**Background**

Contract sprayers who treat small fields for farmers need a multirotor crop-spraying drone. Tractors can't enter these plots, and knapsack spraying exposes workers to the chemicals. Two people bring the machine by pickup, spray all day, and refill and change batteries at the field's edge.

**Goals**

- Carry 10 litres of liquid and hover fully loaded for 0.3 h.
- Spray up to 2.5 L/min. Drop size must be adjustable in flight, and spraying must stop without dripping.
- One person readies or stows it without tools.
- If one motor fails in loaded hover, the machine should still descend under control.
- Batteries are changed without tools while the tank is full.

**Constraints**

- 300 machines a year. Works cost at most €4,500, without batteries and transmitter.
- Ready to fly, it stays within a 2.2 m circle. Stowed, it fits a 1.05 m square and 650 mm of height.
- At most 22 kg with batteries and an empty tank, for a two-person lift.
- It uses the sprayers' own battery packs: 22.2 V, 30 Ah, 3.5 kg, 64 × 214 × 114 mm, with a handle 14 mm above the top. Their number is open.
- A terrain radar may be added at the front. It needs four M4 threads, in two rows 63 mm apart, with 74 mm and 52 mm between the threads of a row.
- Landings reach 3 g.
- It works in pesticide mist and dust at 5 to 45 °C, and is rinsed daily.
- The maker is an assembly firm with machine tools, sheet-metal work, welding, printing and laminating. Regional suppliers offer castings, forgings, extrusions, rubber, foam, all common plastics processes, coatings and circuit boards.

# The design

**What ten litres asks of the rotors**

I estimate 17.6 kg with packs, so 27.6 kg at take-off. One pack holds 666 Wh. Even 3.5 kg lighter, the machine would need about 2.9 kW and hover under 14 minutes. Two packs hold 1,332 Wh; 3.6 kW for 0.3 h takes 1,080 Wh, or 81 %.

**Four choices at the brief's limits**

| Choice | Taken | Rejected, and why |
|---|---|---|
| Rotors | Six: 2.09 m² of disc fits the 2.2 m circle with 100 mm between tips | Four: 2.28 m², but three remaining rotors can't balance. Eight: 1.81 m², and two more arms to pay for |
| Folding | Level | Downward: the two 300 mm spray rods would meet under the tank |
| Drops | Spinning discs | Pressure nozzles: drop size changes with flow |
| Packs | Series, 44.4 V | Parallel, 22.2 V: a motor's 55 A burst becomes 110 A, above its 80 A controller |

The rotor axes lie 701 mm from the centre and from their neighbours. Propellers of 584 mm leave 117 mm between tips and sweep 1.61 m², less than would fit.

**Motor, propeller and blade pin**

Each rotor lifts 27.6 × 9.81 / 6 = 45 N in hover. I take 118 N at 6,500 rpm as the peak, still to be tested. By the square law, hover is then near 4,000 rpm. If all 600 W per motor became torque, that would be 1.4 N·m, against 1.8 rated and 3.4 peak. At peak, 3.4 N·m × 681 rad/s = 2.3 kW, just within the motor's 2.4 kW, with little left for losses. The burst is 55 A a motor, for an 80 A controller and a 60 A plug.

With one rotor dead and its opposite idle, four rotors need 68 N and up to 2.1 N·m each. That allows a descent, not continued work.

Folding blades lie inward along the stowed arm. A blade pulls about 2.3 kN at peak speed, an estimate until blades are weighed. An 8 mm pin held only in the hub would see 2,300 N × 7.1 mm / 50 mm³ = 325 MPa, too much for annealed 303 steel. A link across the pin ends brings it to about 140 MPa.

**An arm that folds but mustn't open in flight**

The outer arm swings 115° on an upright M5 bolt, which brings the rotor axis in to 435 mm from the centre. A collar screws over both hinge halves in about four turns. The half shell alone, at its thread root, sees 118 N × 389 mm / 1,300 mm³ = 35 MPa.

The outer tube is carbon, 30 × 1.5 mm: 42 N·m / 912 mm³ = 46 MPa where it leaves the hinge. Carbon saves about 0.34 kg over aluminium on six arms. On the short inner tubes it would save only 0.2 kg, so cost decides for aluminium there.

When stowed, each arm is held by a hook on its neighbour. The arms must be folded together in steps, with the hooks tipped first.

**Load low, packs out to the rear**

The tank hangs between the legs with the packs on top. A pack lifts 14.5 mm and slides out rearward, clear of the filler at the nose. Four blind M4 inserts in the tank's chin await the radar.

At 3 g each leg takes 203 N, 130 mm outboard of its socket. With free-sliding skids that is 26 N·m / 293 mm³ = 89 MPa at the screw hole.

**From pump to drop**

A bought 5 L/min diaphragm pump feeds two 66 mm discs under the side rotors. At 1.5 L/min each, spinning up the liquid takes 0.025 kg/s × (0.033 m)² × 1,257 rad/s = 0.034 N·m, against 0.036 rated. Speed sets drop size. A drip valve closes each feed. Each rod hangs in a silicone trumpet, so it bends when struck.

**What 300 machines a year allow**

Six identical arms make 1,800 of most arm pieces, enough for moulds. The body gets a mould even at 300 a year, because its sockets and ribs would take long to mill; that tool must be paid off over several years.

| Pieces | Material | Process and what it asks |
|---|---|---|
| Body, hinges, hooks, collars, leg brackets, tees | PA6-GF30 | Injection moulded; draft, even walls; close bores cut afterwards |
| Blades | PA6-GF30 | Injection moulded in two hands |
| Motor pods | Aluminium A380 | Die cast with 2° draft; seats machined; powder coated |
| Bells, hubs, links | Aluminium 6061-T6 | Turned or milled, anodised |
| Shafts, blade pins | Stainless 303 | Turned |
| Inner tubes, skids, rods | Aluminium 6061-T6 | Sawn and drilled |
| Legs | Aluminium 6061-T6 | Bent soft, then aged |
| Tank | HDPE | Rotationally moulded; wide fitting holes absorb shrinkage |
| Canopy | ASA | Vacuum formed, one open side |
| Caps | PP | Moulded; threads cut on a lathe, which saves unscrewing moulds |
| Discs, feed cups | Acetal | Injection moulded |
| Trumpets, grommets | Silicone, EPDM | Compression moulded |
| Battery tray, small brackets | Aluminium 5052-H32 | Laser cut, bent where needed |

Stators, magnet rings, atomiser motors, bearings, controllers, cameras, pump, valves, carbon tube and fasteners are bought.

**Leads through a moving hinge**

Supply and CAN leads share a 9 mm loom inside each arm. A grommet grips it before the hinge. A fold draws 46 mm from a coil with 66 mm to spare. The main leads are twisted together to cancel their field at the compass. Hoses run outside, under the side arms.

**Building and servicing**

The power board and legs go into the body first, then complete arms, board cover, tank, rods, electronics and canopy. Packs and balanced propellers come last. Four screws open a pod. A spray rod unplugs below it without opening the pod. The drain cap unscrews to clean the strainer.

**Against the brief**

| Target | Verdict |
|---|---|
| 10 L | Tank estimated at 13.5 L to the brim; to be tested by filling |
| 0.3 h loaded hover | To be tested: 81 % discharge on paper, about 90 % if the dry mass reaches 19.5 kg; mass must then come off, or the propellers grow |
| 2.5 L/min | Each disc then needs 0.029 of its motor's 0.036 N·m; flow to be tested |
| Adjustable drops, no drip | Provided for; to be tested |
| Tool-free set-up | Collars, hooks and blade holders work by hand; folding six arms in order by one person is to be tested |
| One motor lost | Lift suffices if the assumed 118 N peak is reached, as 68 N is needed, but yaw can't be steered apart from tilt, so the flight controller must still be set to let the heading drift then, and to hold only tilt and sink rate; to be tested |
| Own packs, changed without tools | Met: two of 64 mm fit side by side on the 176 mm tray, and slide out above the full tank; straps and plugs need no tools |
| 2.2 m circle | Met: 1.99 m |
| 1.05 m square, 650 mm high | Met: about 0.93 m, 573 mm |
| 22 kg | Met on estimate: 17.6 kg; a piece-by-piece sum nears 19.5 kg, which would cut hover time |
| Radar threads | Met nominally; the two rows lean 6° to each other on the curved chin, and the tank's shrinkage may shift them, so the fit is to be tested |
| 3 g landing | Legs see 89 MPa, or about 180 if one skid lands first, against about 240 MPa yield; whole machine to be tested |
| Mist, dust, rinsing | Gaskets and potting; to be tested. For 45 °C, the motors' cooling and the strength of warm, wet nylon are still to be worked out |
| €4,500 | Not costed, which must be done before release; served by six arms, aluminium inner tubes and lathe-cut threads |

These points stay open, and the last is a need that this design misses:

- An unlocked arm hangs on one nylon lug, at an estimated 20 MPa at rest and three times that at 3 g. Its creep must be worked out, and the lug thickened if need be.
- The main supply has no fuse, because a blown one would stop every rotor in the air. The battery plugs are the only isolator, and only the packs' own protection boards guard against a short. That these pass the six motors' 330 A burst, and break a short at 44.4 V, must be checked. I still have to ask the buyer for the boards' ratings. If they can't break a short, the supply needs a fuse that carries the burst; if they can't pass the burst, the speed controllers must limit it, and the peak lift must be worked out again.
- The tank has no baffles, so sloshing must be tested, and baffles added if it upsets the hover.
- The lock collars are only hand tight, so loosening by vibration must be tested. An arm that folds in flight brings the machine down, so each collar needs a catch that is undone by hand. The model has none, and the machine can't be released without it. Still to be worked out are how the catch holds a collar at whatever angle it comes tight, what it grips, as the collar's ribs stand only 1 mm high, and how it clears the folding arms and the blade holders.

design.py (build123d, millimetres) builds the pieces and their assembly, and ends with product, the parts list, where each made piece names the folder of its shop programs. Its other words: bodies: what moves as one, the first standing still; joins: how the copies of a body hold; joints: a tree, each at 0 in the pose drawn; stops: copies that meet at the end of a range; cables: drawn only; order: each copy with the way it comes from, and how far; show: about six seconds of the product at work; slings: cloth or cord fast to two bodies; yearly: how many are made in a year; spec: the ratings, loads, sizes and flows of such a product; drives: what moves each axis; tools: tool points with their payload; balances: it walks, flies, swims or balances; tolerances: datums, sizes and fits that matter, by piece. Part 1 of 5:

FILE: design.py
"""Crop-spraying hexacopter of the 10-litre class, with folding arms and folding propellers. The nose points to -y."""

import math
from functools import cache

from build123d import *


# Layout. Sizes along an arm count from the craft's centre, heights on it from its axis.
ARMS = range(6)
ARM_STEP, ARM_Z, REACH = 60, 480, 701
ROD_ARMS = (0, 3)
MAST_ARM, MAST_X = 1, 190
HUB_ANGLES = (-4.5, 90, 90, 90, 4.5, 90)  # at 90 both blades lie folded along the arm
COLLAR_AT = (354, 354, 354, 354, 474, 474)
DRAFT, CAST_DRAFT, LEAD_IN = 0.75, 2, 0.3
M3_CLOSE, M3_CLEAR, M4_CLEAR, M5_CLOSE, PILOT = 3.2, 3.4, 4.5, 5.2, 2.3

# Centre body
BODY_FLAT, BODY_FACE, BODY_TOP, BODY_BOTTOM, BODY_WALL = 150, 32, 22, -28, 3
WEB, RIB, RIB_ROOT, RIB_RINGS, BAY_FLAT = 2.6, 2, 1, (107, 129), 81
SOCKET_D, SOCKET_BORE, SOCKET_PAD, LEAD_WAY, ROOT_BOLT = 40, 35.1, 21, 28, 118
SADDLE_W, SADDLE_BOSS = 52, 12
FLUTES, FLUTE_PITCH, FLUTE_W, FLUTE_H = 8, 9, 4, 11
BAY_ANGLES, BOSS_D = (30, 150, 210, 330), 6
BOARD_R, DECK_R, COVER_R = 55, 71, 83
BOARD_TOP, DECK_Z, PLATE_T, COVER_T = -5, 17, 2, 3
CANOPY_SCREW_R, CANOPY_SEATS = 138, (36, 45.5, 45.5, 36, 45.5, 45.5)  # the height of the boss over each arm
NOSE_SCREWS = ((-18, -112), (18, -112))
WHIP_AT, WHIP_D, WHIP_SEAT = (126, 36), 8, 16
TERMINALS, LUG_REACH, MAIN_LEAD_D = ((24, -14), (24, 14)), 14, 8.5  # minus, plus
GROMMET_HOLE, MAIN_GROMMETS, REAR_GROMMET, FRONT_GROMMET = 16, [(x + LUG_REACH, y) for x, y in TERMINALS], (0, 70), (0, -68)
REAR_LEADS = {"pump": ((0, -3), 4), "pump signal": ((-4, 1), 2.5), "antenna": ((0, 4), 2.5), "meter": ((4, 1), 2.5)}  # place in the grommet, and diameter
FRONT_LEADS = {"nose camera": ((2.5, 0), 3), "lower camera": ((-2.5, 0), 3)}
TAIL_LAMP, TAIL_LAMP_Z, TAIL_HOLE, TAIL_HOLE_X = (30, 16, 5), 11, 4, -8
GASKET_T, GASKET_W, GASKET_SQUEEZE = 3, 5, 1
COVER_TOP = BODY_BOTTOM - GASKET_T + GASKET_SQUEEZE
COVER_Z = COVER_TOP - COVER_T

# Canopy: a crowned spine between two creased shoulders, and a wing on each side that slopes down to the wall
CANOPY_T, CANOPY_LEAN, CANOPY_ROUND, DIMPLE_D = 1.7, 5, 4, 9
CROWN, SHOULDER_X, SHOULDER_SLOPE, SPINE_R = 81, 54, 44, 390  # the spine's height, its crease, and the radius of its dome
WING_ROOT, WING_SLOPE, WING_R = (64, 65), 19, 520

# Arms
INNER_D, INNER_WALL, INNER_FROM, INNER_TO = 35, 1.5, 84, 272
OUTER_D, OUTER_WALL, OUTER_FROM, OUTER_TO = 30, 1.5, 298, 660
RING_D, RING_L, RING_RIBS = 43, 10, 30
HINGE_FROM, BARREL_D, HINGE_BAND_D, HINGE_BANDS = 228, 39.5, 43.5, (275, 281, 287)
RIVET_XS, RIVET_ANGLES, RIVET_D, RIVET_L, RIVET_HEAD, RIVET_SUNK = (238, 260), (90, 270), 3.3, 9, 5.6, 0.2  # countersunk
SLEEVE_PIN_X, SLEEVE_PIN_ANGLES, SLEEVE_PIN_D, SLEEVE_PIN_L, SLEEVE_PIN_HEAD = 336, (150, 210), 4, 6, 7
LOOM_D, SIGNAL_D, LOOM_SIDE, LOOM_ANGLE = 9, 2.5, 11, 220  # the arm's sleeved loom and its CAN lead; how far off the axis, and on which side, it passes bolts and rivets
LEAD_SEAL_X, LEAD_SEAL_T, LEAD_SEAL_OFF = 86, 4, 4
SEAT_T, GRIP_OFF, GRIP_FLANGE, MOUTH_R = 2.5, 7.5, 3, 1.5  # the tube's seat in the hinge, the grommet in it, and the round of the sleeve's mouth
COIL_FROM, COIL_TO, COIL_R, COIL_PITCH = 302, 582, 8.9, 80  # the loom's service coil
PIVOT, FOLD = (296, -29), 115
EAR_IN, EAR_SEAT, EAR_OUT, EAR_R, LUG_R, LUG_STOP = 10, 14, 19, 8.5, 6.5, 6.7  # the pivot's head and nut lie sunk in the ears
LUG_ROOT_R, LUG_CORES, LUG_CORE_D = 2, ((4.8, 4), (4.8, 10)), 2.5  # the lug's neck: its roots, and its cores from above and below, placed from the pivot
SPIGOT_D, SPIGOT_CONE, SPIGOT_END, SPIGOT_TIP_D, NEST_R = 42, 333, 344, 38, (16.8, 17.3)
LOCK_PITCH, LOCK_FROM, LOCK_SKIRT, LOCK_RELIEF = 6, 312, 8, 20  # the thread begins well inside the locked collar
LOCK_THREAD = {"d": SPIGOT_D, "pitch": LOCK_PITCH, "depth": 1.3, "flank": 30, "root": 1.6, "tip": 3, "play": 0.2}  # root, tip: the flats in the male and the female groove
COLLAR_D, COLLAR_L, COLLAR_LOCKED, COLLAR_RIBS, COLLAR_PLAY = 47, 50, 306, 24, 0.3
HOOK_AT, HOOK_HEADING, HOOK_SWING, HOOK_EYE, FIN_T = (299, 33, -14), 10, 90, 6, 4
HOOK_T, HOOK_BORE, HOOK_WIDTHS, HOOK_NOSE, HOOK_WEB, HOOK_POCKET = 9, 38.5, (9, 6.5, 5), 11, 3, 3  # the C's widths at its back, its top and its tip; the angle of the tip about the pivot
HOOK_DROP, HOOK_READY = 2, 59  # how far the closed C's middle lies under the tube's; tipped by HOOK_READY, it lets the tube in under its tip and the stowed blades pass over it
HOLDER_X, HOLDER_T, HOLDER_W, HOLDER_TOP, HOLDER_BOTTOM = 437, 20, 88, 76, -20
HOLDER_RELIEFS = ((65, 22), (115, 22), (-5, 19), (185, 19))  # angle and reach of the keyholes that let the foam spring round the tube
CLIP_X, CLIP_T, HOSE_D, CLIP_DROP = 464, 5, 6, 21

# Motor pod, from the rotor's axis
POD_D, POD_WALL, POD_TOP, POD_BOTTOM, FIN_BOTTOM = 74, 2.5, 14, -14, -17
CLAMP_FROM, CLAMP_D, POD_WAY = -104, 36, (26, 18)  # the sleeve for the tube, and the loom's way from it into the drum
POD_PIN_X, POD_PIN_ANGLES, POD_PIN_SUNK = -92, (50, 130), 0.4
DRUM_SCREWS = [(x, y) for x in (-23, 23) for y in (-23, 23)]
ROD_SCREWS = ((0, -21), (0, 21))
NOSE_X, NOSE_W, NOSE_H, NOSE_CORNER, NOSE_ROUND = 44, 38, 13, 9, 8
LENS_W, LENS_H, LENS_OUT, LENS_WALL = 24, 12, 3.5, 1.2
LAMP_BOARD = (26, 13, 1)
ESC_FROM, ESC_SIZE = -26, (48, 32, 11)
PHASE_AT, PHASE_HOLE, PHASE_D, PHASE_R, DROP_LEAD_X, POD_GASKET_T = (-22, 0), 11, 3.5, 2.4, 4.5, 1
PHASE_SOCKETS, WEEP_X, WEEP_D = ((11, 1), (17, 1), (17, -1)), -30, 3  # each socket's x, and the side that it opens to

# Motor: 62 x 18 stator, 24 slots, 28 magnets, two 6900 bearings
STATOR_D, STATOR_BORE, STATOR_Z, STATOR_H, SLOTS = 62, 27, 18, 18, 24
MAGNETS, AIR_GAP, FLUX_D, FLUX_Z = 28, 0.5, 69, (17, 37)
BEARING_D, BEARING_W, SHAFT_D, BEARING_Z, POST_TOP, POST_LIP = 22, 6, 10, (9, 31), 38.5, 19
PRELOAD_SPRING = (21.6, 16, 1.5)  # outside, bore and fitted height
BEARING_LAND = (BEARING_Z[0] + BEARING_W, BEARING_Z[1] - PRELOAD_SPRING[2])
BELL_D, BELL_BOTTOM, BELL_CEILING, BELL_TOP = 72, 15, 40, 45
BELL_VENTS, VENT_D, VENT_R = 6, 8, 22
SEAT_D, HEAD_D, POST_D = 12.5, 15, 8

# Propeller, 23 x 8.8 inch
PROP_R, PROP_PITCH, BLADE_X, STEEPEST = 292, 224, 20, 19
WAVE_SPRING = (12, 9, 1.5)  # outside, bore and fitted height of the spring that sets each blade's friction
HUB_T, HUB_W, HUB_RIB, HUB_RIB_H, LINK_T, LINK_W, LINK_EYE, WASHER_T = 6, 35, 3.5, 6.5, 5, 14, 17, 1.6
ROOT_T, ROOT_W, ROOT_L, ROOT_WEB, ROOT_BOSS_D, BLADE_BUSH_D = 8, 22, 18, 6, 18, 10
PIN_D, PIN_HEAD, PIN_RECESS, PIN_SEAT, PIN_TAP = 8, (11, 1.3), (12, 1.5), 1.5, 8.5  # its head, the head's recess under the hub, and its seat's depth in the link
BOLT_THREAD, BOLT_L, BOLT_HEAD, BOLT_HOLE = 5, 10, 11.2, 5.3  # ISO 10642
HUB_SCREWS = [(x, y) for x in (-5.5, 5.5) for y in (-10.5, 10.5)]
BLADE_ROWS = ((42, 13.5, 19, 5.8), (62, 18, 34, 4.8), (95, 19, 31, 3.9), (140, 19, 25, 3.3), (190, 17, 19, 2.7), (240, 13.5, 13.5, 2.1), (262, 10, 11, 1.8), (PROP_R - BLADE_X, 4, 8, 1.4))  # span, lead, trail, thickness
BLADE_NECK = ((13, -10.6, -2.8, 10.6, -2.8, 5.6, 4.6), (18, -10.7, -2.9, 10.7, -2.9, 5.9, 4.8), (24, -11.6, -3.5, 11, -2.4, 5.9, 4), (32, -14, -5.4, 11.8, -0.8, 6, 2.4))  # as in blade_rows
EDGE_LAND = 1
HUB_TOP = BELL_TOP + HUB_T
BLADE_Z = HUB_TOP + WAVE_SPRING[2] + WASHER_T + ROOT_T / 2
LINK_Z = BLADE_Z + ROOT_T / 2 + WASHER_T

# Drop rod and atomiser
MOUNT_D, MOUNT_T, MOUNT_NECK_D, MOUNT_BOTTOM = 52, 3, 22, -120
CHAMBER_D, CHAMBER_WALL, CHAMBER_END, HOSE_HOLE, HOSE_HOLE_Z, HOSE_BEND = 28.6, 2.5, -26, 9, -29, 18  # the room in the mount for the lead's plug and slack, and the hose's way in
MOUNT_RING_H, MOUNT_RING_T, MOUNT_SPOT_D = 11, 2.5, 6
BUSH_D, BUSH_L = 5, 2.5
EAR_CLAMP_Z, EAR_CLAMP_W, EAR_CLAMP_T = -115, 7, 0.6
ROD_D, ROD_WALL, ROD_TOP, ROD_SOCKET = 16, 1.2, -70, 14
ROD_GROOVE = (6, 0.4)  # width and depth
LANCE_SOCKET_X, LANCE_SOCKET_D, LANCE_NOSE, LANCE_PLUG, LANCE_HEADING, LANCE_LEAD_D = 8.5, 10, (7, 4.5), (9, 8), 110, 3
HEAD_TOP, ATOMISER_D, ATOMISER_L, VALVE_Z, VALVE_HEADING = -230, 33, 52, -22, -25
SPIN_D, SPIN_L, SPIN_SHAFT, SPIN_FLAT, SPIN_TAP, FEED_X, SET_SCREW_L = 26, 24, 5, 2, 8, 2.8, 4
SPOUT_D, SPOUT_WALL, SPOUT_OFF, SPOUT_KNEE, SPOUT_BEND, SPOUT_SLANT, SPOUT_L = 4, 0.5, 4, -47.8, 8, 45, 17
DISC_D, DISC_DROP, DISC_TEETH, DISC_T, DISC_RISE = 66, 16, 36, 1.8, 3
CUP_D, CUP_MOUTH, CUP_H, CUP_WALL, CUP_SEAT, CUP_NOTCHES, CUP_NOTCH = 33, 24, 5.5, 1.4, 0.4, 12, (1, 0.5)
DISC_FLAT, DISC_GROOVE = 19, (1.2, 0.4)  # radius of its flat middle; width and depth of its grooves

# Landing gear
LEG_D, LEG_WALL, LEG_X, LEG_Y, LEG_KNEE, LEG_SPLAY, LEG_BEND = 20, 1.5, 112, 70, 357, 21, 80
LEG_BOSS_D, LEG_BOSS_END, LEG_SCREW_Z, LEG_BORE = 27, -48, -39, 20.1
SKID_L, SLEEVE_D, SLEEVE_BORE, SLEEVE_L = 520, 38, 19.5, 170
TEE_D, TEE_RUN, TEE_H, TEE_FLOOR, TEE_SCREW, TEE_PAD = 26, 36, 50, 12, 36, 14
SKID_Z = SLEEVE_D / 2
SKID_X = LEG_X + (LEG_KNEE - SKID_Z) * math.tan(math.radians(LEG_SPLAY))
LEG_TOP = ARM_Z - WEB / 2
LEG_SLANT = (LEG_KNEE - SKID_Z) / math.cos(math.radians(LEG_SPLAY))
BRACKET_UP, SPARE_UP, BRACKET_D, BRACKET_L, BRACKET_REACH = 248, 72, 26, 32, 25.5
BRACKET_SCREW, BRACKET_EYE, BRACKET_CUP, BRACKET_PAD, BRACKET_SLOPE = 20, 19, 13.4, 4, 35  # the eye beside the leg, its cup for the tank's screw, and the slant of its mouth
BRACKET_WALL, PINCH_X, PINCH_Z, PINCH_EAR, PINCH_W, SLIT = 3, 16, 8, 9, 10, 2

# Tank: a smooth bow, and facets behind and under it. Each facet has a point, the heading of its normal and that normal's rise
TANK_WALL, TANK_ROUND, TANK_FLOOR, SADDLE_Z, DECK_TOP, TAIL_TOP, SADDLE = 3, 14, 122, 272, 298, 288, (-92, 142)
FILLER_MOUTH, DRAIN_MOUTH = 94, 25
BOW = ((170, ((0, -297), (37, -286), (66, -250), (107, -192), (149, -130), (186, -60))),
       (DECK_TOP, ((0, -309), (44, -295), (71, -258), (95, -195), (116, -125), (130, -55))))  # two waterlines: height, and half of the outline from the nose aft
CHEEK, SADDLE_SLOPE = ((60, -143, TANK_FLOOR + 3), -25, -43), 20
CHIN, CHIN_R = ((0, -222, 194), -90, -52), 600  # the middle of the hollow panel, which cuts an arch out of the bow
BILGE = ((58, 0, TANK_FLOOR), 0, -52)
PUMP_FACE = ((0, 10, TANK_FLOOR), 90, -62)
FLANK_X = SKID_X - BRACKET_REACH / math.cos(math.radians(LEG_SPLAY))
TANK_FACETS = (((FLANK_X, 0, SKID_Z), 0, LEG_SPLAY), BILGE, ((0, 0, TANK_FLOOR), 0, -90), CHEEK, PUMP_FACE, ((143, 110, 205), 8, 8), ((0, 292, 270), 90, 5), ((0, 0, DECK_TOP), 0, 90))
FLANK_RECESS, RECESS_Y, RECESS_UP = (58, 9), -4, 220  # length and depth, and its ledge's place up the leg
BELLY_GROOVES, GROOVE_R, GROOVE_DEPTH = (55, 100, 240), 20, 3
POCKETS, POCKET_Z, POCKET_SIZE, BILGE_POCKETS, BILGE_UP = (-84, 52), 202, (38, 11, 7), (-32, 32), 64
NECK_Y, NECK_D, NECK_TOP, NECK_PITCH = -236, 108, 347, 5
CAP_D, CAP_H, CAP_WALL, CAP_FLUTES, SEAL_T = 126, 24, 2.5, 14, 1.6
DRAIN_Y, DRAIN_D, DRAIN_END, DRAIN_CAP_D, DRAIN_CAP_H, ELBOW_Z, ELBOW_HEADING = -22, 38, 105, 44, 16, 66, 55
SEAL_SEAT, RIM_STOCK = 1.2, 0.5
FILLER_THREAD = {"d": NECK_D, "pitch": NECK_PITCH, "depth": 2.4, "flank": 20, "root": 1.9, "tip": 1.5, "play": 0.6, "turns": 5, "relief": 8}
DRAIN_THREAD = {"d": DRAIN_D, "pitch": 3.5, "depth": 1.7, "flank": 20, "root": 1.3, "tip": 1.1, "play": 0.35, "turns": 4, "relief": 6}
BAND_H, BAND_T, STRAP_W, STRAP_T, STRAP_OUT, STRAP_BEND = 12, 3.5, 14, 1.5, 68, 12
STRAP_KNEE, STRAP_CLIMB, STRAP_BOW, STRAP_LEAN = 18, 35, 20, 10  # where the tether leaves the cap and how steeply, its bow's radius, and the slant of its way down
BAND_SLOT, BAND_EAR, STRAP_CURL, CURL_ANGLE = (26, 3), 4, 1.6, 270
BAND_PINCH = 64
RADAR_POINTS = ((-37, -6.5), (37, -6.5), (-26, -0.5), (26, -0.5))  # across the chin, and degrees up its curve
PUMP_UP, PUMP_SCREWS = 158, [(x, y) for x in (-32, 32) for y in (-30, 20)]
INSERTS, INSERT_SUMP = {4: (5.6, 8), 6: (8, 12.7)}, 1.5  # thread: socket and length; the room under each for the melt
INSERT_FLANGES, FLANGE_PLAY = {4: (10, 1), 6: (13, 1.2)}, 0.2  # a flange is wider than the hole over it, so that a fitting bears on the insert and not on the wall
FITTING_HOLE, FITTING_WASHER, BRACKET_HOLE, BRACKET_WASHER = 7, (12, 4.3, 1.6), 9, (12, 6.4, 1.6)  # wide holes take up the scatter of the tank's shrinkage

# Batteries and their fittings
PACK_SIZE, PACK_X, PACK_Y, PACK_LID, SEAM = (64, 214, 114), 33, 24, 17, 0.8
TRAY_W, TRAY_L = 176, 216
TRAY_SCREWS = [(x, y) for x in (-78, 78) for y in (-64, 112)]
BELT_Y, BELT_W, BELT_T = (-26, 74), 25, 2
BELT_CHANNEL, BELT_SLOT = (40, 5), (32, 6)  # width and depth in the tank's saddle; length and width in the tray
PLUG_AT, PLUG_X, PLUG_UP, PLUG_SIZE, PLUG_L, PLUG_SCREWS = (74, 215), 25, 18, (34, 18), 16, ((-25, 16), (25, 16))  # beside the packs' way out
GRIP_RECESS = (48, 70, 16)  # under each pack's handle
TRAY_Z = SADDLE_Z
PAD_SIZE = (58, 200, 1.5)
PACK_Z = TRAY_Z + PLATE_T + PAD_SIZE[2]

# Cable ties on the side arms and on three legs
TIE_W, TIE_T, ARM_TIE_X, LEG_TIE_Z, HOSE_BUNDLE, MAIN_BUNDLE, LEAD_BUNDLE = 4.8, 1.3, 200, 380, 13.5, 18, 2.5

# Cameras, antenna mast and electronics
CAMERA_PLATE_T, CAMERA_BEND = 3, 4
CAMERA_Y, CAMERA_SIZE, CAMERA_Z, CUBE_SIZE, CUBE_Z, CUBE_FRONT = -153, (96, 50, 44), 31, (60, 46, 64), -28, 16
CAMERA_SCREWS, CUBE_SCREWS = ((-20, 42), (20, 42)), ((-20, -16), (20, -16))
MAST_D, MAST_FOOT, MAST_H, MAST_PLATE_D, PUCK_D, PUCK_H, MAST_CLAMP_L = 14, 26, 48, 30, 66, 19, 16
BOARD_FLAT, BOARD_T = 54, 2
TERMINAL_HOLE, TERMINAL_D, TERMINAL_H, LUG_T, LUG_DROP, LUG_WASHER = 8.4, 14, 7, 2, 14, (14, 6.4, 1.5)
SMALL_OUTLETS, XT30_PITCH = (((0, 43), 0), ((-5, -50), 90)), 5  # XT30 at the battery's voltage, for the pump and the power module: place and heading
RECEIVER_OUTLET, MICRO_FIT_PITCH, MICRO_FIT_PEGS = (5, -50), 3, ((-3, -2.44), (3, -2.44))  # Micro-Fit 3.0 at 12 V, which no XT30 enters
SOCKET_PINS = (43, 7.2)  # XT60PW: radius and pitch
CONTROLLER, POWER_MODULE, RECEIVER = ((0, 0), (42, 62, 16)), ((-42, 0), (26, 46, 13)), ((42, 0), (28, 48, 13))
CONTROLLER_PORTS, PORT_SIZE, PORT_UP = (-15, -9, -3, 3, 9, 15), (4.6, 4, 3), 7

BASE = (Align.CENTER, Align.CENTER, Align.MIN)
HANG = (Align.CENTER, Align.CENTER, Align.MAX)


def polar(radius, angle):
    return radius * math.cos(math.radians(angle)), radius * math.sin(math.radians(angle))


def outline(points, plane=Plane.XY, radius=0):
    """A closed polygon on a plane, its corners rounded if a radius is given."""
    points = [tuple(p) for p in points]
    if sum(a[0] * b[1] - b[0] * a[1] for a, b in zip(points, points[1:] + points[:1])) < 0:
        points.reverse()
    with BuildSketch(plane) as sketch:
        Polygon(*points, align=None)
        if radius:
            fillet(sketch.vertices(), radius)
    return sketch.sketch


def body_corners(inset=0.0, across=1.0, along=1.0):
    """The twelve corners of the body's outline."""
    half = BODY_FACE - inset * math.tan(math.radians(15))
    corners = [Vector(BODY_FLAT - inset, side * half).rotate(Axis.Z, ARM_STEP * k) for k in ARMS for side in (-1, 1)]
    return [(c.X * across, c.Y * along) for c in corners]


def hexagon(flat):
    return [polar(flat / math.cos(math.radians(30)), 30 + ARM_STEP * k) for k in ARMS]


def along_x(x):
    return Plane.YZ.offset(x)


def facet(at, heading, rise):
    """A plane through a point, its normal at a heading and a rise, its x level."""
    flat, up = polar(1, rise)
    return Plane(at, x_dir=(*polar(1, heading + 90), 0), z_dir=(*polar(flat, heading), up))


def tube(outside, bore, length):
    with BuildPart() as part:
        Cylinder(outside / 2, length, align=BASE)
        Cylinder(bore / 2, length, align=BASE, mode=Mode.SUBTRACT)
    return part.part


def post(foot_d, start, end, draft=DRAFT):
    """A drafted round boss from the height start to the height end."""
    with BuildPart() as part:
        with BuildSketch(Plane.XY.offset(start)):
            Circle(foot_d / 2)
        extrude(amount=end - start, taper=draft)
    return part.part


def groove_half_turn(form, flat, outward):
    """Half a turn of a right-hand groove along z, from +x on. An outward groove is a male thread's; the other one takes its ridge with play."""
    r = form["d"] / 2 + (-form["depth"] if outward else form["play"])
    rise = form["depth"] + 0.3
    wide, mouth = flat / 2 + rise * math.tan(math.radians(form["flank"])), r + (rise if outward else -rise)
    with BuildPart() as part:
        with BuildLine():
            Helix(form["pitch"], form["pitch"] / 2, r)
        sweep(outline([(r, -flat / 2), (mouth, -wide), (mouth, wide), (r, flat / 2)], Plane.XZ), is_frenet=True)
    return part.part


def threaded(blank, form, male, start, turns):
    """Cuts a thread that begins at +y and the height start."""
    half_turn = groove_half_turn(form, form["root" if male else "tip"], male)
    with BuildPart() as part:
        add(blank)
        for k in range(round(2 * turns)):
            with Locations(Pos(0, 0, start + k * form["pitch"] / 2) * Rot(0, 0, 90 + 180 * k)):
                add(half_turn, mode=Mode.SUBTRACT)
    return part.part


def flank_shift(form):
    """How far a tightened nut's groove lies off the ridge in it, so that the flanks bear."""
    slope = math.tan(math.radians(form["flank"]))
    return (form["tip"] + form["root"] + 2 * (form["play"] + form["depth"]) * slope - form["pitch"]) / 2 - 0.03


def nut_bore(form):
    return form["d"] / 2 - form["depth"] + form["play"]


# ---------------------------------------------------------------- centre body

BOARD_SCREWS, DECK_SCREWS, COVER_SCREWS = ([polar(r, a) for a in BAY_ANGLES] for r in (BOARD_R, DECK_R, COVER_R))
CANOPY_SCREWS = [(*polar(CANOPY_SCREW_R, ARM_STEP * k), CANOPY_SEATS[k]) for k in ARMS]
TAIL_Y = max(y for x, y in body_corners())
LEG_SPOTS = [(x * LEG_X, y * LEG_Y) for x in (1, -1) for y in (-1, 1)]


def body_cells(z):
    """The pockets between the body's ribs, at their mouths."""
    with BuildSketch(Plane.XY.offset(z)) as cells:
        Polygon(*body_corners(BODY_WALL - 0.3), align=None)
        for flat in reversed(RIB_RINGS):
            for edge, mode in ((flat + RIB / 2 - 0.3, Mode.SUBTRACT), (flat - RIB / 2 + 0.3, Mode.ADD)):
                Polygon(*body_corners(BODY_FLAT - edge), align=None, mode=mode)
        Polygon(*hexagon(INNER_FROM - 0.3), align=None, mode=Mode.SUBTRACT)
        for k in range(3):
            Rectangle(3 * BODY_FLAT, RIB - 0.6, rotation=30 + ARM_STEP * k, mode=Mode.SUBTRACT)
        fillet(cells.vertices(), 2 * RIB_ROOT)
    return cells.sketch


def body_pockets(z):
    """The pockets from the face at z down to the web, their corners and floors rounded."""
    with BuildPart() as part:
        extrude(body_cells(z), math.copysign(abs(z) - WEB / 2, -z), taper=DRAFT)
        fillet(part.edges().group_by(Axis.Z)[0 if z > 0 else -1], RIB_ROOT)
    return part.part


def socket_core(start, end, face):
    """What the mould takes out of an arm's socket, from the body's top or bottom face round to the far side of the tube."""
    r, side = SOCKET_BORE / 2 - 0.3, math.copysign(1, face)
    wide, lean = r + abs(face) * math.tan(math.radians(2)), side * DRAFT
    with BuildPart() as part:
        with BuildSketch(along_x(start - 1)):
            with BuildLine():
                Polyline((-r, 0), (-wide, face + side), (wide, face + side), (r, 0))
                ThreePointArc((r, 0), (0, -side * r), (-r, 0))
            make_face()
        extrude(amount=end - start + 2, dir=(1, 0, 0))
        split(bisect_by=facet((start, 0, face), 0, lean), keep=Keep.TOP)
        split(bisect_by=facet((end, 0, face), 0, -lean), keep=Keep.BOTTOM)
    return part.part


def make_body(machined=True):
    with BuildPart() as part:
        for z in (BODY_TOP, BODY_BOTTOM):
            extrude(outline(body_corners()), z, taper=DRAFT)
        # Flutes along the lower edge, between the arms
        flute = extrude(outline([(-1.5, -FLUTE_W / 2), (1.5, -FLUTE_W / 2), (1.5, FLUTE_W / 2), (-1.5, FLUTE_W / 2)], Plane.XY.offset(BODY_BOTTOM)), FLUTE_H, taper=2, mode=Mode.PRIVATE)
        with PolarLocations(TAIL_Y, 6, 30):
            with GridLocations(1, FLUTE_PITCH, 1, FLUTES):
                add(flute, mode=Mode.SUBTRACT)
        for z in (BODY_TOP, BODY_BOTTOM):
            add(body_pockets(z), mode=Mode.SUBTRACT)
            extrude(outline(hexagon(BAY_FLAT + abs(z) * math.tan(math.radians(DRAFT))), Plane.XY.offset(z)), -z, taper=DRAFT, mode=Mode.SUBTRACT)
        # Each arm lies in a cradle and then under a roof, which bears its screw pad and a boss for the canopy
        sockets, (step, rib) = [Rot(0, 0, ARM_STEP * k) for k in ARMS], RIB_RINGS
        with Locations(*sockets):
            for start, end, turn in ((BAY_FLAT + 1.5, step, -180), (step, BODY_FLAT - 1.5, 180)):
                add(revolve(outline([(start, 0), (start, SOCKET_D / 2), (end, SOCKET_D / 2), (end, 0)]), Axis.X, turn, mode=Mode.PRIVATE))
            add(extrude(outline([(step, -5.2), (rib, -5.2), (rib, 5.2), (step, 5.2)], Plane.XY.offset(16)), SOCKET_PAD - 16, taper=2, mode=Mode.PRIVATE))
            add(socket_core(INNER_FROM - 0.2, step - 0.8, BODY_TOP), mode=Mode.SUBTRACT)
            add(socket_core(step + 0.8, BODY_FLAT - BODY_WALL + 0.2, BODY_BOTTOM), mode=Mode.SUBTRACT)
            # A cross rib is bored with the socket: it rings the tube at the bolt, and its boss seats the nut
            crown, half = SOCKET_BORE / 2 + 0.5, SADDLE_W / 2
            plate = extrude(outline([(-1.6, -half), (1.6, -half), (1.6, half), (-1.6, half)], Plane.XY.offset(crown)), 0.5 - crown - SOCKET_PAD, taper=0.6, mode=Mode.PRIVATE)
            shape = outline([(half, -SOCKET_PAD), (half, 0), *[polar(SOCKET_D / 2 - 1, a) for a in range(0, 181, 30)], (-half, 0), (-half, -SOCKET_PAD)], Plane.YZ)
            with Locations((ROOT_BOLT, 0)):
                add((plate & extrude(shape, 2, both=True, mode=Mode.PRIVATE)) + post(SADDLE_BOSS, crown, -SOCKET_PAD, 0.6))
        add([Pos(x, y) * post(9, 16, seat, 1) for x, y, seat in CANOPY_SCREWS])
        # Gussets in the bay carry the board, the deck and the cover
        with Locations(*[Rot(0, 0, a) for a in BAY_ANGLES]):
            add(extrude(outline([(BOARD_R - 4.5, -4.5), (COVER_R + 3, -14), (COVER_R + 11.5, 0), (COVER_R + 3, 14), (BOARD_R - 4.5, 4.5)]), WEB / 2, both=True, taper=2, mode=Mode.PRIVATE))
        bosses = ((BOARD_SCREWS, BOARD_TOP), (BOARD_SCREWS, 7), (DECK_SCREWS, DECK_Z), (COVER_SCREWS, COVER_TOP), (NOSE_SCREWS, BODY_BOTTOM))
        add([Pos(*spot) * post(BOSS_D + 0.6, 0, end) for spots, end in bosses for spot in spots])
        # A pad joins each leg's boss squarely to the wall
        pad = extrude(outline([(7, -9.5), (12, -9.5), (12, 9.5), (7, 9.5)]), BODY_BOTTOM, taper=0.6, mode=Mode.PRIVATE)
        with Locations(*[Pos(*spot) * Rot(0, 0, heading) for spot, heading in zip(LEG_SPOTS, (-30, 30, 210, 150))]):
            add([post(LEG_BOSS_D, 0, LEG_BOSS_END, 0.6), pad])
        with Locations(WHIP_AT):
            add(post(WHIP_D + 5, 0, BODY_BOTTOM))
        # Cored holes
        with Locations(*sockets):
            with Locations((ROOT_BOLT, 0)):
                add(post(M5_CLOSE - 0.1, -SOCKET_PAD, SOCKET_PAD, 0.6), mode=Mode.SUBTRACT)
        with Locations(*CANOPY_SCREWS):
            Cylinder(2, 5, align=HANG, mode=Mode.SUBTRACT)
        add([Pos(x, y) * post(4, seat - 5, SOCKET_PAD) for x, y, seat in CANOPY_SCREWS], mode=Mode.SUBTRACT)
        with Locations(*BOARD_SCREWS):
            Cylinder(PILOT / 2, 20, mode=Mode.SUBTRACT)
        with Locations(*[(*p, DECK_Z) for p in DECK_SCREWS]):
            Cylinder(PILOT / 2, 14, align=HANG, mode=Mode.SUBTRACT)
        with Locations(*[(*p, COVER_TOP) for p in COVER_SCREWS], *[(*p, BODY_BOTTOM) for p in NOSE_SCREWS]):
            Cylinder(PILOT / 2, 18, align=BASE, mode=Mode.SUBTRACT)
        with Locations(*LEG_SPOTS):
            add(post(LEG_BORE - 0.1, LEG_BOSS_END, -WEB / 2, 0.6), mode=Mode.SUBTRACT)
        with Locations(*[(*p, LEG_BOSS_END) for p in LEG_SPOTS]):
            Cone(LEG_BORE / 2 + 0.7, LEG_BORE / 2 - 0.3, 1.4, align=BASE, mode=Mode.SUBTRACT)
        with Locations(WHIP_AT):
            for face in (BODY_TOP, BODY_BOTTOM):
                add(post(WHIP_D - 0.1, face, 0), mode=Mode.SUBTRACT)
        if machined:
            with Locations(*sockets):
                add(revolve(outline([(BAY_FLAT - 1, 0), (BAY_FLAT - 1, LEAD_WAY / 2), (INNER_FROM, LEAD_WAY / 2), (INNER_FROM, SOCKET_BORE / 2), (BODY_FLAT - 1, SOCKET_BORE / 2), (BODY_FLAT, SOCKET_BORE / 2 + 1), (BODY_FLAT, 0)]),
                            Axis.X, mode=Mode.PRIVATE), mode=Mode.SUBTRACT)
                with Locations((ROOT_BOLT, 0)):
                    Cylinder(M5_CLOSE / 2, 2 * SOCKET_PAD, mode=Mode.SUBTRACT)
            with Locations(*[(*p, -WEB / 2) for p in LEG_SPOTS]):
                Cylinder(LEG_BORE / 2, -LEG_BOSS_END, align=HANG, mode=Mode.SUBTRACT)
            with Locations((*WHIP_AT, BODY_BOTTOM)):
                Cylinder(WHIP_D / 2, WHIP_SEAT, align=BASE, mode=Mode.SUBTRACT)
            with Locations(*[Plane((x, y, LEG_SCREW_Z), z_dir=(x, 0, 0)) for x, y in LEG_SPOTS]):
                Cylinder(M3_CLEAR / 2, LEG_BOSS_D + 2, mode=Mode.SUBTRACT)
            with Locations(Plane((TAIL_HOLE_X, TAIL_Y, TAIL_LAMP_Z), z_dir=(0, 1, 0))):
                Cylinder(TAIL_HOLE / 2, 2 * BODY_WALL + 4, mode=Mode.SUBTRACT)
    return part.part


def spine_section():
    x, z = SHOULDER_X, CROWN - SPINE_R + math.sqrt(SPINE_R ** 2 - SHOULDER_X ** 2)
    foot = x + z / math.tan(math.radians(SHOULDER_SLOPE))
    with BuildSketch(Plane.XZ) as sketch:
        with BuildLine():
            ThreePointArc((-x, z), (0, CROWN), (x, z))
            Polyline((x, z), (foot, 0), (-foot, 0), (-x, z))
        make_face()
    return sketch.sketch


def wing_section():
    (x, z), tip = WING_ROOT, BODY_FLAT + 10
    half = [(x - 10, z + 10 * math.tan(math.radians(WING_SLOPE))), (tip, z - (tip - x) * math.tan(math.radians(WING_SLOPE))), (tip, BODY_BOTTOM)]
    return outline(half + [(-x, z) for x, z in reversed(half)], Plane.XZ)


def canopy_form(inset, bottom):
    """The canopy as a solid: its outside, or with an inset the room under it."""
    rim = body_corners(0.7 + inset - (CANOPY_BOTTOM - bottom) * math.tan(math.radians(CANOPY_LEAN)))
    with BuildPart() as part:
        for section, radius in ((spine_section(), SPINE_R), (wing_section(), WING_R)):
            axis = Axis((0, 0, CROWN - radius), (1, 0, 0))
            revolve(offset(section, -inset, kind=Kind.INTERSECTION, mode=Mode.PRIVATE).rotate(axis, -30), axis, 60)
        extrude(outline(rim, Plane.XY.offset(bottom)), CROWN - bottom + 1, taper=CANOPY_LEAN, mode=Mode.INTERSECT)
        walls = part.faces().filter_by(GeomType.PLANE).filter_by(lambda face: face.normal_at().Z > 0)
        fillet([edge for edge in walls.edges() if min(v.Z for v in edge.vertices()) > bottom + 1], CANOPY_ROUND - inset)
        # A shallow dimple seats each screw
        with Locations(*[(x, y, seat + CANOPY_T - inset) for x, y, seat in CANOPY_SCREWS]):
            Cone(DIMPLE_D / 2 + 0.5 * inset, DIMPLE_D / 2 + 0.5 * inset + 8, 12, align=BASE, mode=Mode.SUBTRACT)
    return part.part


CANOPY_BOTTOM = BODY_TOP + GASKET_T - GASKET_SQUEEZE


def make_canopy():
    with BuildPart() as part:
        add(canopy_form(0, CANOPY_BOTTOM))
        add(canopy_form(CANOPY_T, CANOPY_BOTTOM - 3), mode=Mode.SUBTRACT)
        with Locations(*CANOPY_SCREWS):
            Cylinder(M4_CLEAR / 2, 4 * CANOPY_T, mode=Mode.SUBTRACT)
    return part.part


def make_canopy_gasket():
    with BuildPart() as part:
        extrude(outline(body_corners(0.3)), GASKET_T)
        extrude(outline(body_corners(0.3 + GASKET_W)), GASKET_T, mode=Mode.SUBTRACT)
    return part.part


DECK_FLAT, DECK_NOTCH, DECK_WINDOW, DECK_WINDOW_Y = BAY_FLAT - 3, (24, 12), 20, 57


def make_deck():
    with BuildPart() as part:
        with BuildSketch() as sketch:
            Polygon(*hexagon(DECK_FLAT), align=None)
            with PolarLocations(DECK_FLAT, 6):
                Rectangle(2 * DECK_NOTCH[1], DECK_NOTCH[0], mode=Mode.SUBTRACT)
            fillet(sketch.vertices(), 4)
            with Locations(*DECK_SCREWS):
                Circle(M3_CLEAR / 2, mode=Mode.SUBTRACT)
            with Locations((0, DECK_WINDOW_Y), (0, -DECK_WINDOW_Y)):
                Circle(DECK_WINDOW, mode=Mode.SUBTRACT)
        extrude(amount=PLATE_T)
    return part.part


COVER_FLAT = INNER_FROM + 2
GROMMETS = [*MAIN_GROMMETS, REAR_GROMMET, FRONT_GROMMET]


def make_board_cover():
    with BuildPart() as part:
        with BuildSketch():
            add(outline(hexagon(COVER_FLAT), radius=6))
            with Locations(*COVER_SCREWS):
                Circle(M3_CLEAR / 2, mode=Mode.SUBTRACT)
            with Locations(*GROMMETS):
                Circle(GROMMET_HOLE / 2, mode=Mode.SUBTRACT)
        extrude(amount=COVER_T)
    return part.part


def make_cover_gasket():
    """The bay's rim sinks into it until the cover seats on its four bosses."""
    with BuildPart() as part:
        extrude(outline(hexagon(COVER_FLAT - 0.5), radius=6), GASKET_T)
        extrude(outline(hexagon(COVER_FLAT - 0.5 - GASKET_W), radius=1), GASKET_T, mode=Mode.SUBTRACT)
    return part.part


def make_power_board():
    with BuildPart() as part:
        with BuildSketch():
            Polygon(*hexagon(BOARD_FLAT), align=None)
            with Locations(*BOARD_SCREWS):
                Circle(1.6, mode=Mode.SUBTRACT)
            with Locations(*TERMINALS):
                Circle(TERMINAL_HOLE / 2, mode=Mode.SUBTRACT)
            with PolarLocations(SOCKET_PINS[0], 6):
                with GridLocations(1, SOCKET_PINS[1], 1, 2):
                    Circle(1.35, mode=Mode.SUBTRACT)
            with Locations(*[Pos(*spot) * Rot(0, 0, heading) for spot, heading in SMALL_OUTLETS]):
                with GridLocations(XT30_PITCH, 1, 2, 1):
                    Circle(0.9, mode=Mode.SUBTRACT)
            with Locations(RECEIVER_OUTLET):
                with Locations((0, MICRO_FIT_PITCH / 2), (0, -MICRO_FIT_PITCH / 2), *MICRO_FIT_PEGS):
                    Circle(0.51, mode=Mode.SUBTRACT)
        extrude(amount=BOARD_T)
    return part.part


CAMERA_FOOT = -NOSE_SCREWS[0][1] - 9
CAMERA_PLATE_W, CAMERA_PLATE_TOP = 58, 50


def bent_angle(length, height, width, thickness, radius):
    """A sheet angle: its foot on z = 0 toward +y, its upright's outer face on y = 0."""
    with BuildPart() as part:
        with BuildSketch(Plane.YZ) as section:
            Polygon((0, 0), (length, 0), (length, thickness), (thickness, thickness), (thickness, height), (0, height), align=None)
            fillet(section.vertices().sort_by_distance((thickness, thickness))[0], radius)
            fillet(section.vertices().sort_by_distance((0, 0))[0], radius + thickness)
        extrude(amount=width / 2, both=True)
    return part.part


CAMERA_FOOT_Z = BODY_BOTTOM - CAMERA_PLATE_T
CAMERA_BRACKET = (-CAMERA_Y - CAMERA_FOOT, CAMERA_PLATE_TOP - CAMERA_FOOT_Z, CAMERA_PLATE_W, CAMERA_PLATE_T, CAMERA_BEND)


def make_camera_bracket():
    with BuildPart() as part:
        add(bent_angle(*CAMERA_BRACKET))
        with Locations(*[(x, y - CAMERA_Y) for x, y in NOSE_SCREWS]):
            Cylinder(M3_CLEAR / 2, 3 * CAMERA_PLATE_T, mode=Mode.SUBTRACT)
        with Locations(*[Plane((x, 0, z - CAMERA_FOOT_Z), z_dir=(0, 1, 0)) for x, z in CAMERA_SCREWS + CUBE_SCREWS]):
            Cylinder(M3_CLEAR / 2, 3 * CAMERA_PLATE_T, mode=Mode.SUBTRACT)
    return part.part


# ---------------------------------------------------------------- arms

INNER_L = INNER_TO - INNER_FROM

# The hook stands upright beside the hinge, and swings forward and down over the neighbour's folded arm
HOOK_PLANE = Plane(HOOK_AT, x_dir=(*polar(1, HOOK_HEADING), 0), z_dir=(*polar(1, HOOK_HEADING - 90), math.tan(math.radians(DRAFT))))
FOLDED = Axis((Vector(*PIVOT) + Vector(0, -PIVOT[1]).rotate(Axis.Z, -FOLD)).rotate(Axis.Z, ARM_STEP), (*polar(1, ARM_STEP - FOLD), 0))
HOOK_GRIP = HOOK_PLANE.to_local_coords(HOOK_PLANE.offset(-HOOK_T / 2).intersect(FOLDED))
HOOK_CENTRE = Vector(HOOK_GRIP.X, HOOK_GRIP.Y - HOOK_DROP).rotate(Axis.Z, HOOK_SWING)
HOOK_STOP = (HOOK_EYE + 0.3, 3)  # the stop block's near face, behind the pivot, and its underside above it

# Each rivet's frame lies on the arm's axis, z outward
RIVETS = [Plane((x, 0, 0), z_dir=(0, *polar(1, angle))).location for x in RIVET_XS for angle in RIVET_ANGLES]
# The frame of each pin that ties the sleeve to its tube lies on the pin's head
SLEEVE_PINS = [Plane((SLEEVE_PIN_X, 0, 0), z_dir=(0, *polar(1, angle))).offset(OUTER_D / 2 - OUTER_WALL + SLEEVE_PIN_L).location for angle in SLEEVE_PIN_ANGLES]
POD_PINS = [Plane((POD_PIN_X, 0, 0), z_dir=(0, *polar(1, angle))).offset(CLAMP_D / 2 - POD_PIN_SUNK).location for angle in POD_PIN_ANGLES]


def make_inner_tube():
    with BuildPart() as part:
        with Locations(Plane.YZ):
            add(tube(INNER_D, INNER_D - 2 * INNER_WALL, INNER_L))
        with Locations((ROOT_BOLT - INNER_FROM, 0, 0)):
            Cylinder(M5_CLOSE / 2, 2 * INNER_D, mode=Mode.SUBTRACT)
        with Locations(*[Pos(-INNER_FROM, 0) * place for place in RIVETS]):
            Cylinder(RIVET_D / 2, INNER_D, align=BASE, mode=Mode.SUBTRACT)
    return part.part


def make_lead_seal():
    """A foam bung round the loom, which shuts the power bay off from the arm."""
    with BuildPart() as part:
        with BuildSketch():
            Circle(INNER_D / 2 - INNER_WALL + 1.7)
            with Locations(polar(LEAD_SEAL_OFF, LOOM_ANGLE)):
                Circle(LOOM_D / 2 - 0.1, mode=Mode.SUBTRACT)
        extrude(amount=LEAD_SEAL_T)
    return part.part


def make_hinge_grommet():
    """It snaps into the seat of the inner tube and grips the loom, so that a fold pulls on the service coil and not on the plug."""
    r, top = LEAD_WAY / 2, SEAT_T + GRIP_FLANGE
    with BuildPart() as part:
        revolve(outline([(0, -1.5), (r - 0.5, -1.5), (r + 0.6, -0.3), (r + 0.6, 0), (r, 0), (r, SEAT_T), (r + 2, SEAT_T), (r + 1.8, top), (0, top)], Plane.XZ))
        with Locations((GRIP_OFF, 0)):
            Cylinder(LOOM_D / 2 - 0.4, 4 * top, mode=Mode.SUBTRACT)
    return part.part


def make_outer_tube():
    """The holes for the pins of the sleeve and of the pod set the rotor's axis parallel to the pivot."""
    with BuildPart() as part:
        with Locations(Plane.YZ):
            add(tube(OUTER_D, OUTER_D - 2 * OUTER_WALL, OUTER_TO - OUTER_FROM))
        with Locations(*[Pos(-OUTER_FROM, 0) * place for place in SLEEVE_PINS], *[Pos(REACH - OUTER_FROM, 0) * place for place in POD_PINS]):
            Cylinder(SLEEVE_PIN_D / 2, 2 * SLEEVE_PIN_L, align=HANG, mode=Mode.SUBTRACT)
    return part.part


def make_root_ring():
    with BuildPart() as part:
        revolve(outline([(INNER_D / 2 - 0.4, 0), (RING_D / 2, 0), (RING_D / 2 - 0.4, RING_L - 1.5), (RING_D / 2 - 1.9, RING_L), (INNER_D / 2 - 0.4, RING_L)], Plane.XZ))
        with PolarLocations(RING_D / 2, RING_RIBS):
            with Locations((0, 0, 1.5)):
                Cylinder(1.1, RING_L, align=BASE, mode=Mode.SUBTRACT)
    return part.part


@cache
def spigot_half(side):
    """One half of the spigot that the collar screws onto, with its right-hand trapezoidal thread. side is the sign of y."""
    r, depth, flat = SPIGOT_D / 2, LOCK_THREAD["depth"], LOCK_THREAD["root"] / 2
    wide = flat + (depth + 0.5) * math.tan(math.radians(LOCK_THREAD["flank"]))
    with BuildPart() as turn:
        with BuildLine():
            Helix(LOCK_PITCH, 0.6 * LOCK_PITCH, r)
        sweep(outline([(r + 0.5, -wide), (r + 0.5, wide), (r - depth, flat), (r - depth, -flat)], Plane.XZ), is_frenet=True)
    with BuildPart() as part:
        revolve(outline([(PIVOT[0], 0), (PIVOT[0], r), (SPIGOT_CONE, r), (SPIGOT_END, SPIGOT_TIP_D / 2), (SPIGOT_END, 0)], Plane.XZ), Axis.X, -side * 180)
        for x in range(LOCK_FROM, SPIGOT_END, LOCK_PITCH):
            with Locations(along_x(x + ((side < 0) / 2 - 0.05) * LOCK_PITCH).location * Rot(0, 0, -18 - 90 * side)):
                add(turn.part, mode=Mode.SUBTRACT)
    return part.part

def tube_seat(bore, bottom, mouth, machined, draft=0.6):
    """A socket along x with a lead-in: bored, or as moulded, with draft and stock."""
    r, way = bore / 2, math.copysign(1, mouth - bottom)
    wide = r if machined else r - 0.03
    narrow = r if machined else wide - abs(mouth - bottom) * math.tan(math.radians(draft))
    return revolve(outline([(bottom, 0), (bottom, narrow), (mouth - way, wide), (mouth, r + 0.6), (mouth, 0)]), Axis.X, mode=Mode.PRIVATE)


PIVOT_HOLE, HOOK_HOLE, SLEEVE_SEAT = 5.1, 4.2, OUTER_D + 0.12
SLEEVE_PIN_SUNK = (SPIGOT_D - OUTER_D) / 2 + OUTER_WALL - SLEEVE_PIN_L


def make_hinge_base(machined=True):
    px, py = PIVOT
    r, neck_r, back = BARREL_D / 2, SPIGOT_D / 2 + 0.2, px - LUG_STOP
    with BuildPart() as barrel:
        revolve(outline([(HINGE_FROM, 0), (HINGE_FROM, r), (INNER_TO, r), (INNER_TO + 6, neck_r), (px, neck_r), (px, 0)]), Axis.X)
        for x in HINGE_BANDS:
            revolve(outline([(x - 1.5, 0), (x - 1.5, r - 1), (x - 1, HINGE_BAND_D / 2), (x + 1, HINGE_BAND_D / 2), (x + 1.5, r - 1), (x + 1.5, 0)]), Axis.X)
    with BuildPart() as fin:
        # The hook's fin stands off the barrel on a wall and a gusset; the wall's end is the hook's stop
        top, near = 2 - HOOK_AT[2], -HOOK_STOP[0]
        with BuildSketch(HOOK_PLANE):
            Polygon((near - 3, top), (near - 3, 2), (-4, -4.3), (HOOK_EYE - 0.1, 0), (HOOK_EYE + 0.3, top), align=None)
            Circle(HOOK_EYE)
        extrude(amount=FIN_T + 1)
        split(bisect_by=Plane(HOOK_PLANE.location * Pos(0, 0, FIN_T - 0.07) * Rot(2 * DRAFT, 0, 0)), keep=Keep.BOTTOM)
        level = Plane(HOOK_PLANE.location * Pos(0, top) * Rot(-90, 0, 0))
        extrude(outline([(near, -19), (near, HOOK_T), (near - 4, HOOK_T), (near - 4, -19)], level), HOOK_STOP[1] - top, taper=2)
        extrude(outline([(near - 2, -0.5), (near - 20, -13), (near - 20, -15), (2, -18), (2, -0.5)], level), -FIN_T, taper=2)
    with BuildPart() as part:
        # Two ears for the pivot bolt, on a back wall with a buttress that is cored and ribbed from above and below
        with BuildSketch():
            Polygon((px - 22, -8), (px - 22, py + 8), (back - 3.3, py - EAR_R), (px, py - EAR_R), (px, py + EAR_R), (px - 5.5, py + 13.5), (px - 7, -8), align=None)
            with Locations(PIVOT):
                Circle(EAR_R)
        extrude(amount=EAR_SEAT, both=True, taper=DRAFT)
        for side in (1, -1):
            for cell in ([(px - 19.6, 0), (px - 19.6, py + 9), (back - 1.6, py + 9), (back - 1.6, 0)], [(px - 18.5, py + 7.4), (back - 2.6, py - 5), (back - 2.6, py + 7.4)]):
                extrude(outline(cell, Plane.XY.offset(side * EAR_SEAT)), side * (1.5 - EAR_SEAT), taper=DRAFT, mode=Mode.SUBTRACT)
            with Locations(PIVOT):
                add(post(2 * EAR_R - 1.6, side * EAR_SEAT, side * EAR_OUT, 2))
        add(barrel.part)
        add(spigot_half(1))
        add(fin.part)
        gap = 30 * math.tan(math.radians(0.6))
        extrude(outline([(back, -EAR_IN), (back + 30, -EAR_IN - gap), (back + 30, EAR_IN + gap), (back, EAR_IN)], Plane.XZ.offset(-py - EAR_R - 0.2)), 30, mode=Mode.SUBTRACT)
        with Locations(PIVOT):
            add(post(BUTTON_HEADS[5][0] + 0.7, EAR_OUT, EAR_SEAT), mode=Mode.SUBTRACT)
        with BuildSketch(Plane.XY.offset(-EAR_OUT)):
            with Locations(PIVOT):
                RegularPolygon(LOCK_NUTS[5][0] / 2 + 0.15, 6, major_radius=False)
        extrude(amount=EAR_OUT - EAR_SEAT, taper=DRAFT, mode=Mode.SUBTRACT)
        # Tube socket, way for the lead, nest for the sleeve
        add(tube_seat(SOCKET_BORE, INNER_TO, HINGE_FROM, machined), mode=Mode.SUBTRACT)
        revolve(outline([(INNER_TO, 0), (INNER_TO, LEAD_WAY / 2), (INNER_TO + SEAT_T, LEAD_WAY / 2), (INNER_TO + SEAT_T, NEST_R[0] - 0.15), (px, NEST_R[0] + 0.1), (SPIGOT_END, NEST_R[1] + 0.1), (SPIGOT_END, 0)]), Axis.X, mode=Mode.SUBTRACT)
        if machined:
            with Locations(PIVOT):
                Cylinder(PIVOT_HOLE / 2, 2 * EAR_OUT, mode=Mode.SUBTRACT)
            with Locations(HOOK_PLANE):
                Cylinder(HOOK_HOLE / 2, FIN_T + 1, align=BASE, mode=Mode.SUBTRACT)
            with Locations(*[place * Pos(0, 0, r) for place in RIVETS]):
                CounterSinkHole(RIVET_D / 2, RIVET_HEAD / 2 + RIVET_SUNK, RIVET_L, 90)
    return part.part


def make_hinge_sleeve(machined=True):
    px, py = PIVOT
    with BuildPart() as part:
        add(spigot_half(-1))
        revolve(outline([(px, BARREL_D / 2), (LOCK_FROM, BARREL_D / 2), (LOCK_FROM + 2.5, SPIGOT_D / 2 + 0.5), (px, SPIGOT_D / 2 + 0.5)]), Axis.X, mode=Mode.SUBTRACT)
        revolve(outline([(px, 0), (px, NEST_R[0]), (SPIGOT_END, NEST_R[1]), (SPIGOT_END, 0)]), Axis.X)
        # The lug's heel meets the base when the arm is folded. Its neck carries the unlocked arm alone, and runs straight from the heel's tip to the shell
        heel = [Vector(*PIVOT) + Vector(-LUG_STOP, -y).rotate(Axis.Z, FOLD) for y in (0, 6)]
        with BuildSketch() as lug:
            add(outline([(px + 0.3, py), *[(p.X, p.Y) for p in heel], (heel[1].X, -12), (px + 0.3, -12)]))
            with Locations(PIVOT):
                Circle(LUG_R)
            fillet(lug.vertices().sort_by_distance((px, py + LUG_R))[0], LUG_ROOT_R)
        extrude(amount=EAR_IN - 0.1, both=True, taper=1)
        fillet(part.edges(Select.NEW).filter_by_position(Axis.X, px + 1, COLLAR_LOCKED), LUG_ROOT_R)
        with Locations(*[(px + x, py + y) for x, y in LUG_CORES]):
            for side in (1, -1):
                add(post(LUG_CORE_D, side * EAR_IN, 0, 1), mode=Mode.SUBTRACT)
        add(tube_seat(SLEEVE_SEAT, OUTER_FROM, SPIGOT_END, machined), mode=Mode.SUBTRACT)
        # The mouth is rounded for the loom
        bore = OUTER_D / 2 - OUTER_WALL
        with BuildSketch():
            Polygon((px, 0), (OUTER_FROM, 0), (OUTER_FROM, bore), (px + MOUTH_R, bore), (px, bore + MOUTH_R), align=None)
            with Locations((px + MOUTH_R, bore + MOUTH_R)):
                Circle(MOUTH_R, mode=Mode.SUBTRACT)
        revolve(axis=Axis.X, mode=Mode.SUBTRACT)
        with Locations(PIVOT):
            if machined:
                Cylinder(PIVOT_HOLE / 2, 2 * EAR_IN, mode=Mode.SUBTRACT)
            else:
                for side in (1, -1):
                    add(post(PIVOT_HOLE - 0.3, side * EAR_IN, 0, 1), mode=Mode.SUBTRACT)
        if machined:
            # The pins' heads lie under the thread, and their ends flush with the tube's bore
            with Locations(*[place * Pos(0, 0, SLEEVE_PIN_SUNK) for place in SLEEVE_PINS]):
                CounterSinkHole(SLEEVE_PIN_D / 2, SLEEVE_PIN_HEAD / 2 + SLEEVE_PIN_SUNK, 2 * SLEEVE_PIN_L, 90)
    return part.part


COLLAR_CONE = ((SPIGOT_D / 2, SPIGOT_CONE - COLLAR_LOCKED), (SPIGOT_TIP_D / 2, SPIGOT_END - COLLAR_LOCKED))


def make_lock_collar(machined=True):
    """Its thread and its cone draw the two halves of the spigot together."""
    (_, cone), r, nose, bore = COLLAR_CONE[0], COLLAR_D / 2, OUTER_D / 2 + COLLAR_PLAY / 2, nut_bore(LOCK_THREAD)
    relief = SPIGOT_D / 2 + LOCK_THREAD["play"] + 0.1
    with BuildPart() as part:
        revolve(outline([(relief + 0.1, 0), (r, 0), (r - 0.45, cone + 6), (nose + 4, COLLAR_L - 2), (nose + 2.5, COLLAR_L), (nose, COLLAR_L), (nose, COLLAR_L - 3), COLLAR_CONE[1],
                         (bore - 0.05, LOCK_RELIEF), (bore + 0.1, LOCK_SKIRT + 0.6), (relief, LOCK_SKIRT)], Plane.XZ))
        rib = extrude(outline([(r - 1.5, -1.4), (r + 1, -1.1), (r + 1, 1.1), (r - 1.5, 1.4)]), cone + 4, taper=0.6, mode=Mode.PRIVATE)
        with PolarLocations(0, COLLAR_RIBS):
            add(rib)
        if machined:
            revolve(outline([(0, LOCK_RELIEF), (relief, LOCK_RELIEF), (relief, cone), *COLLAR_CONE, (0, COLLAR_CONE[1][1])], Plane.XZ), mode=Mode.SUBTRACT)
    return threaded(part.part, LOCK_THREAD, False, LOCK_FROM - COLLAR_LOCKED + flank_shift(LOCK_THREAD), 3) if machined else part.part


def make_arm_hook():
    """A C on a short stalk. Tip and jaw curve round the pivot, so that they pass the tube. The stalk's back meets the stop when it is raised, and the tail when it is closed."""
    (near, under), (back, top, tip), bore = HOOK_STOP, HOOK_WIDTHS, HOOK_BORE / 2
    reach, lean = HOOK_CENTRE.length, math.degrees(math.atan2(HOOK_CENTRE.Y, HOOK_CENTRE.X))
    swell = Vector(*polar(back - top, lean + 90))
    heel = (HOOK_CENTRE + swell).Y - math.sqrt((bore + top) ** 2 - ((HOOK_CENTRE + swell).X + near) ** 2)
    tail = [Vector(x, y).rotate(Axis.Z, HOOK_SWING) for x, y in ((0, under), (-near - 3.5, under), (-near - 3.5, -1), (-3, -4.5))]
    with BuildPart() as part:
        with BuildSketch() as shape:
            with BuildLine():
                jaw = CenterArc((0, 0), reach - bore, 84, lean - 84)
                CenterArc(HOOK_CENTRE, bore, lean, 180)
                lip = CenterArc((0, 0), reach + bore, lean, -HOOK_NOSE)
                end = TangentArc(lip @ 1, polar(reach + bore + tip, lean - HOOK_NOSE), tangent=lip % 1)
                spine = ThreePointArc((-near, heel), HOOK_CENTRE + Vector(*polar(bore + back, lean + 90)), HOOK_CENTRE + swell + Vector(*polar(bore + top, lean)))
                TangentArc(spine @ 1, end @ 1, tangent=spine % 1)
                Polyline((-near, heel), (-near, under - 1), (-3, -4), (HOOK_EYE - 0.5, 0), jaw @ 0)
            make_face()
            fillet([shape.vertices().sort_by_distance(p)[0] for p in ((-near, heel), jaw @ 0)], 4)
            Circle(HOOK_EYE)
            add(outline([(p.X, p.Y) for p in tail]))
        extrude(amount=HOOK_T / 2, taper=DRAFT)
        # A pocket in each side leaves an I section
        with BuildSketch(Plane.XY.offset(HOOK_T / 2)):
            with BuildLine(mode=Mode.PRIVATE):
                back_line = CenterArc(HOOK_CENTRE + swell / 2, bore + top / 2 + 0.3, lean + 8, 172)
                tip_line = ThreePointArc(back_line @ 0.03, polar(reach + bore + top / 2 - 0.2, lean - 2), polar(reach + bore + tip / 2 + 0.2, lean - HOOK_NOSE + 2))
            SlotArc(back_line, HOOK_POCKET)
            SlotArc(tip_line, HOOK_POCKET - 1)
            SlotCenterPoint((-8, 25.7), (-14, 25.7), HOOK_POCKET + 0.6)
            SlotCenterPoint((-1, 16.5), (-1.4, 25), 2 * HOOK_POCKET)
        extrude(amount=(HOOK_WEB - HOOK_T) / 2, taper=2, mode=Mode.SUBTRACT)
        mirror(about=Plane.XY)
        Cylinder(HOOK_HOLE / 2, HOOK_T, mode=Mode.SUBTRACT)
    return part.part


def make_blade_holder():
    """Its two toothed slots are slit to the sides, so that the blades swing in and out."""
    half, mouth = HOLDER_W / 2, OUTER_D / 2 - 3
    with BuildPart() as part:
        with BuildSketch():
            add(outline([(-half + 16, HOLDER_BOTTOM), (half - 16, HOLDER_BOTTOM), (half, 4), (half, HOLDER_TOP), (-half, HOLDER_TOP), (-half, 4)], radius=10))
            Circle(OUTER_D / 2 - 0.3, mode=Mode.SUBTRACT)
            Polygon((-mouth, 0), (-mouth, -11), (-mouth - 4, HOLDER_BOTTOM), (mouth + 4, HOLDER_BOTTOM), (mouth, -11), (mouth, 0), align=None, mode=Mode.SUBTRACT)
            for angle, reach in HOLDER_RELIEFS:
                Rectangle(reach, 2.5, angle, align=(Align.MIN, Align.CENTER), mode=Mode.SUBTRACT)
                with Locations(polar(reach, angle)):
                    Circle(2.5, mode=Mode.SUBTRACT)
            for side in (-1, 1):
                teeth = [(5.5 + 3 * i, 5 - 2.2 * (i % 2 == 0)) for i in range(11)] + [(38, 1.5), (half, 1.5)]
                add(outline([(side * y, BLADE_Z + z) for y, z in teeth] + [(side * y, BLADE_Z - z) for y, z in reversed(teeth)]), mode=Mode.SUBTRACT)
        extrude(amount=HOLDER_T)
    return part.part


def make_hose_clip():
    with BuildPart() as part:
        with BuildSketch():
            Circle(OUTER_D / 2 + 2)
            with Locations((0, -CLIP_DROP)):
                Circle(HOSE_D / 2 + 2.6)
                Circle(HOSE_D / 2 + 0.3, mode=Mode.SUBTRACT)
            Circle(OUTER_D / 2 - 0.02, mode=Mode.SUBTRACT)
            Polygon((0, 0), (17, 15), (17, 20), (-17, 20), (-17, 15), align=None, mode=Mode.SUBTRACT)
        extrude(amount=CLIP_T)
    return part.part


# ---------------------------------------------------------------- motor pod and propeller

TUBE_STOP = OUTER_TO - REACH
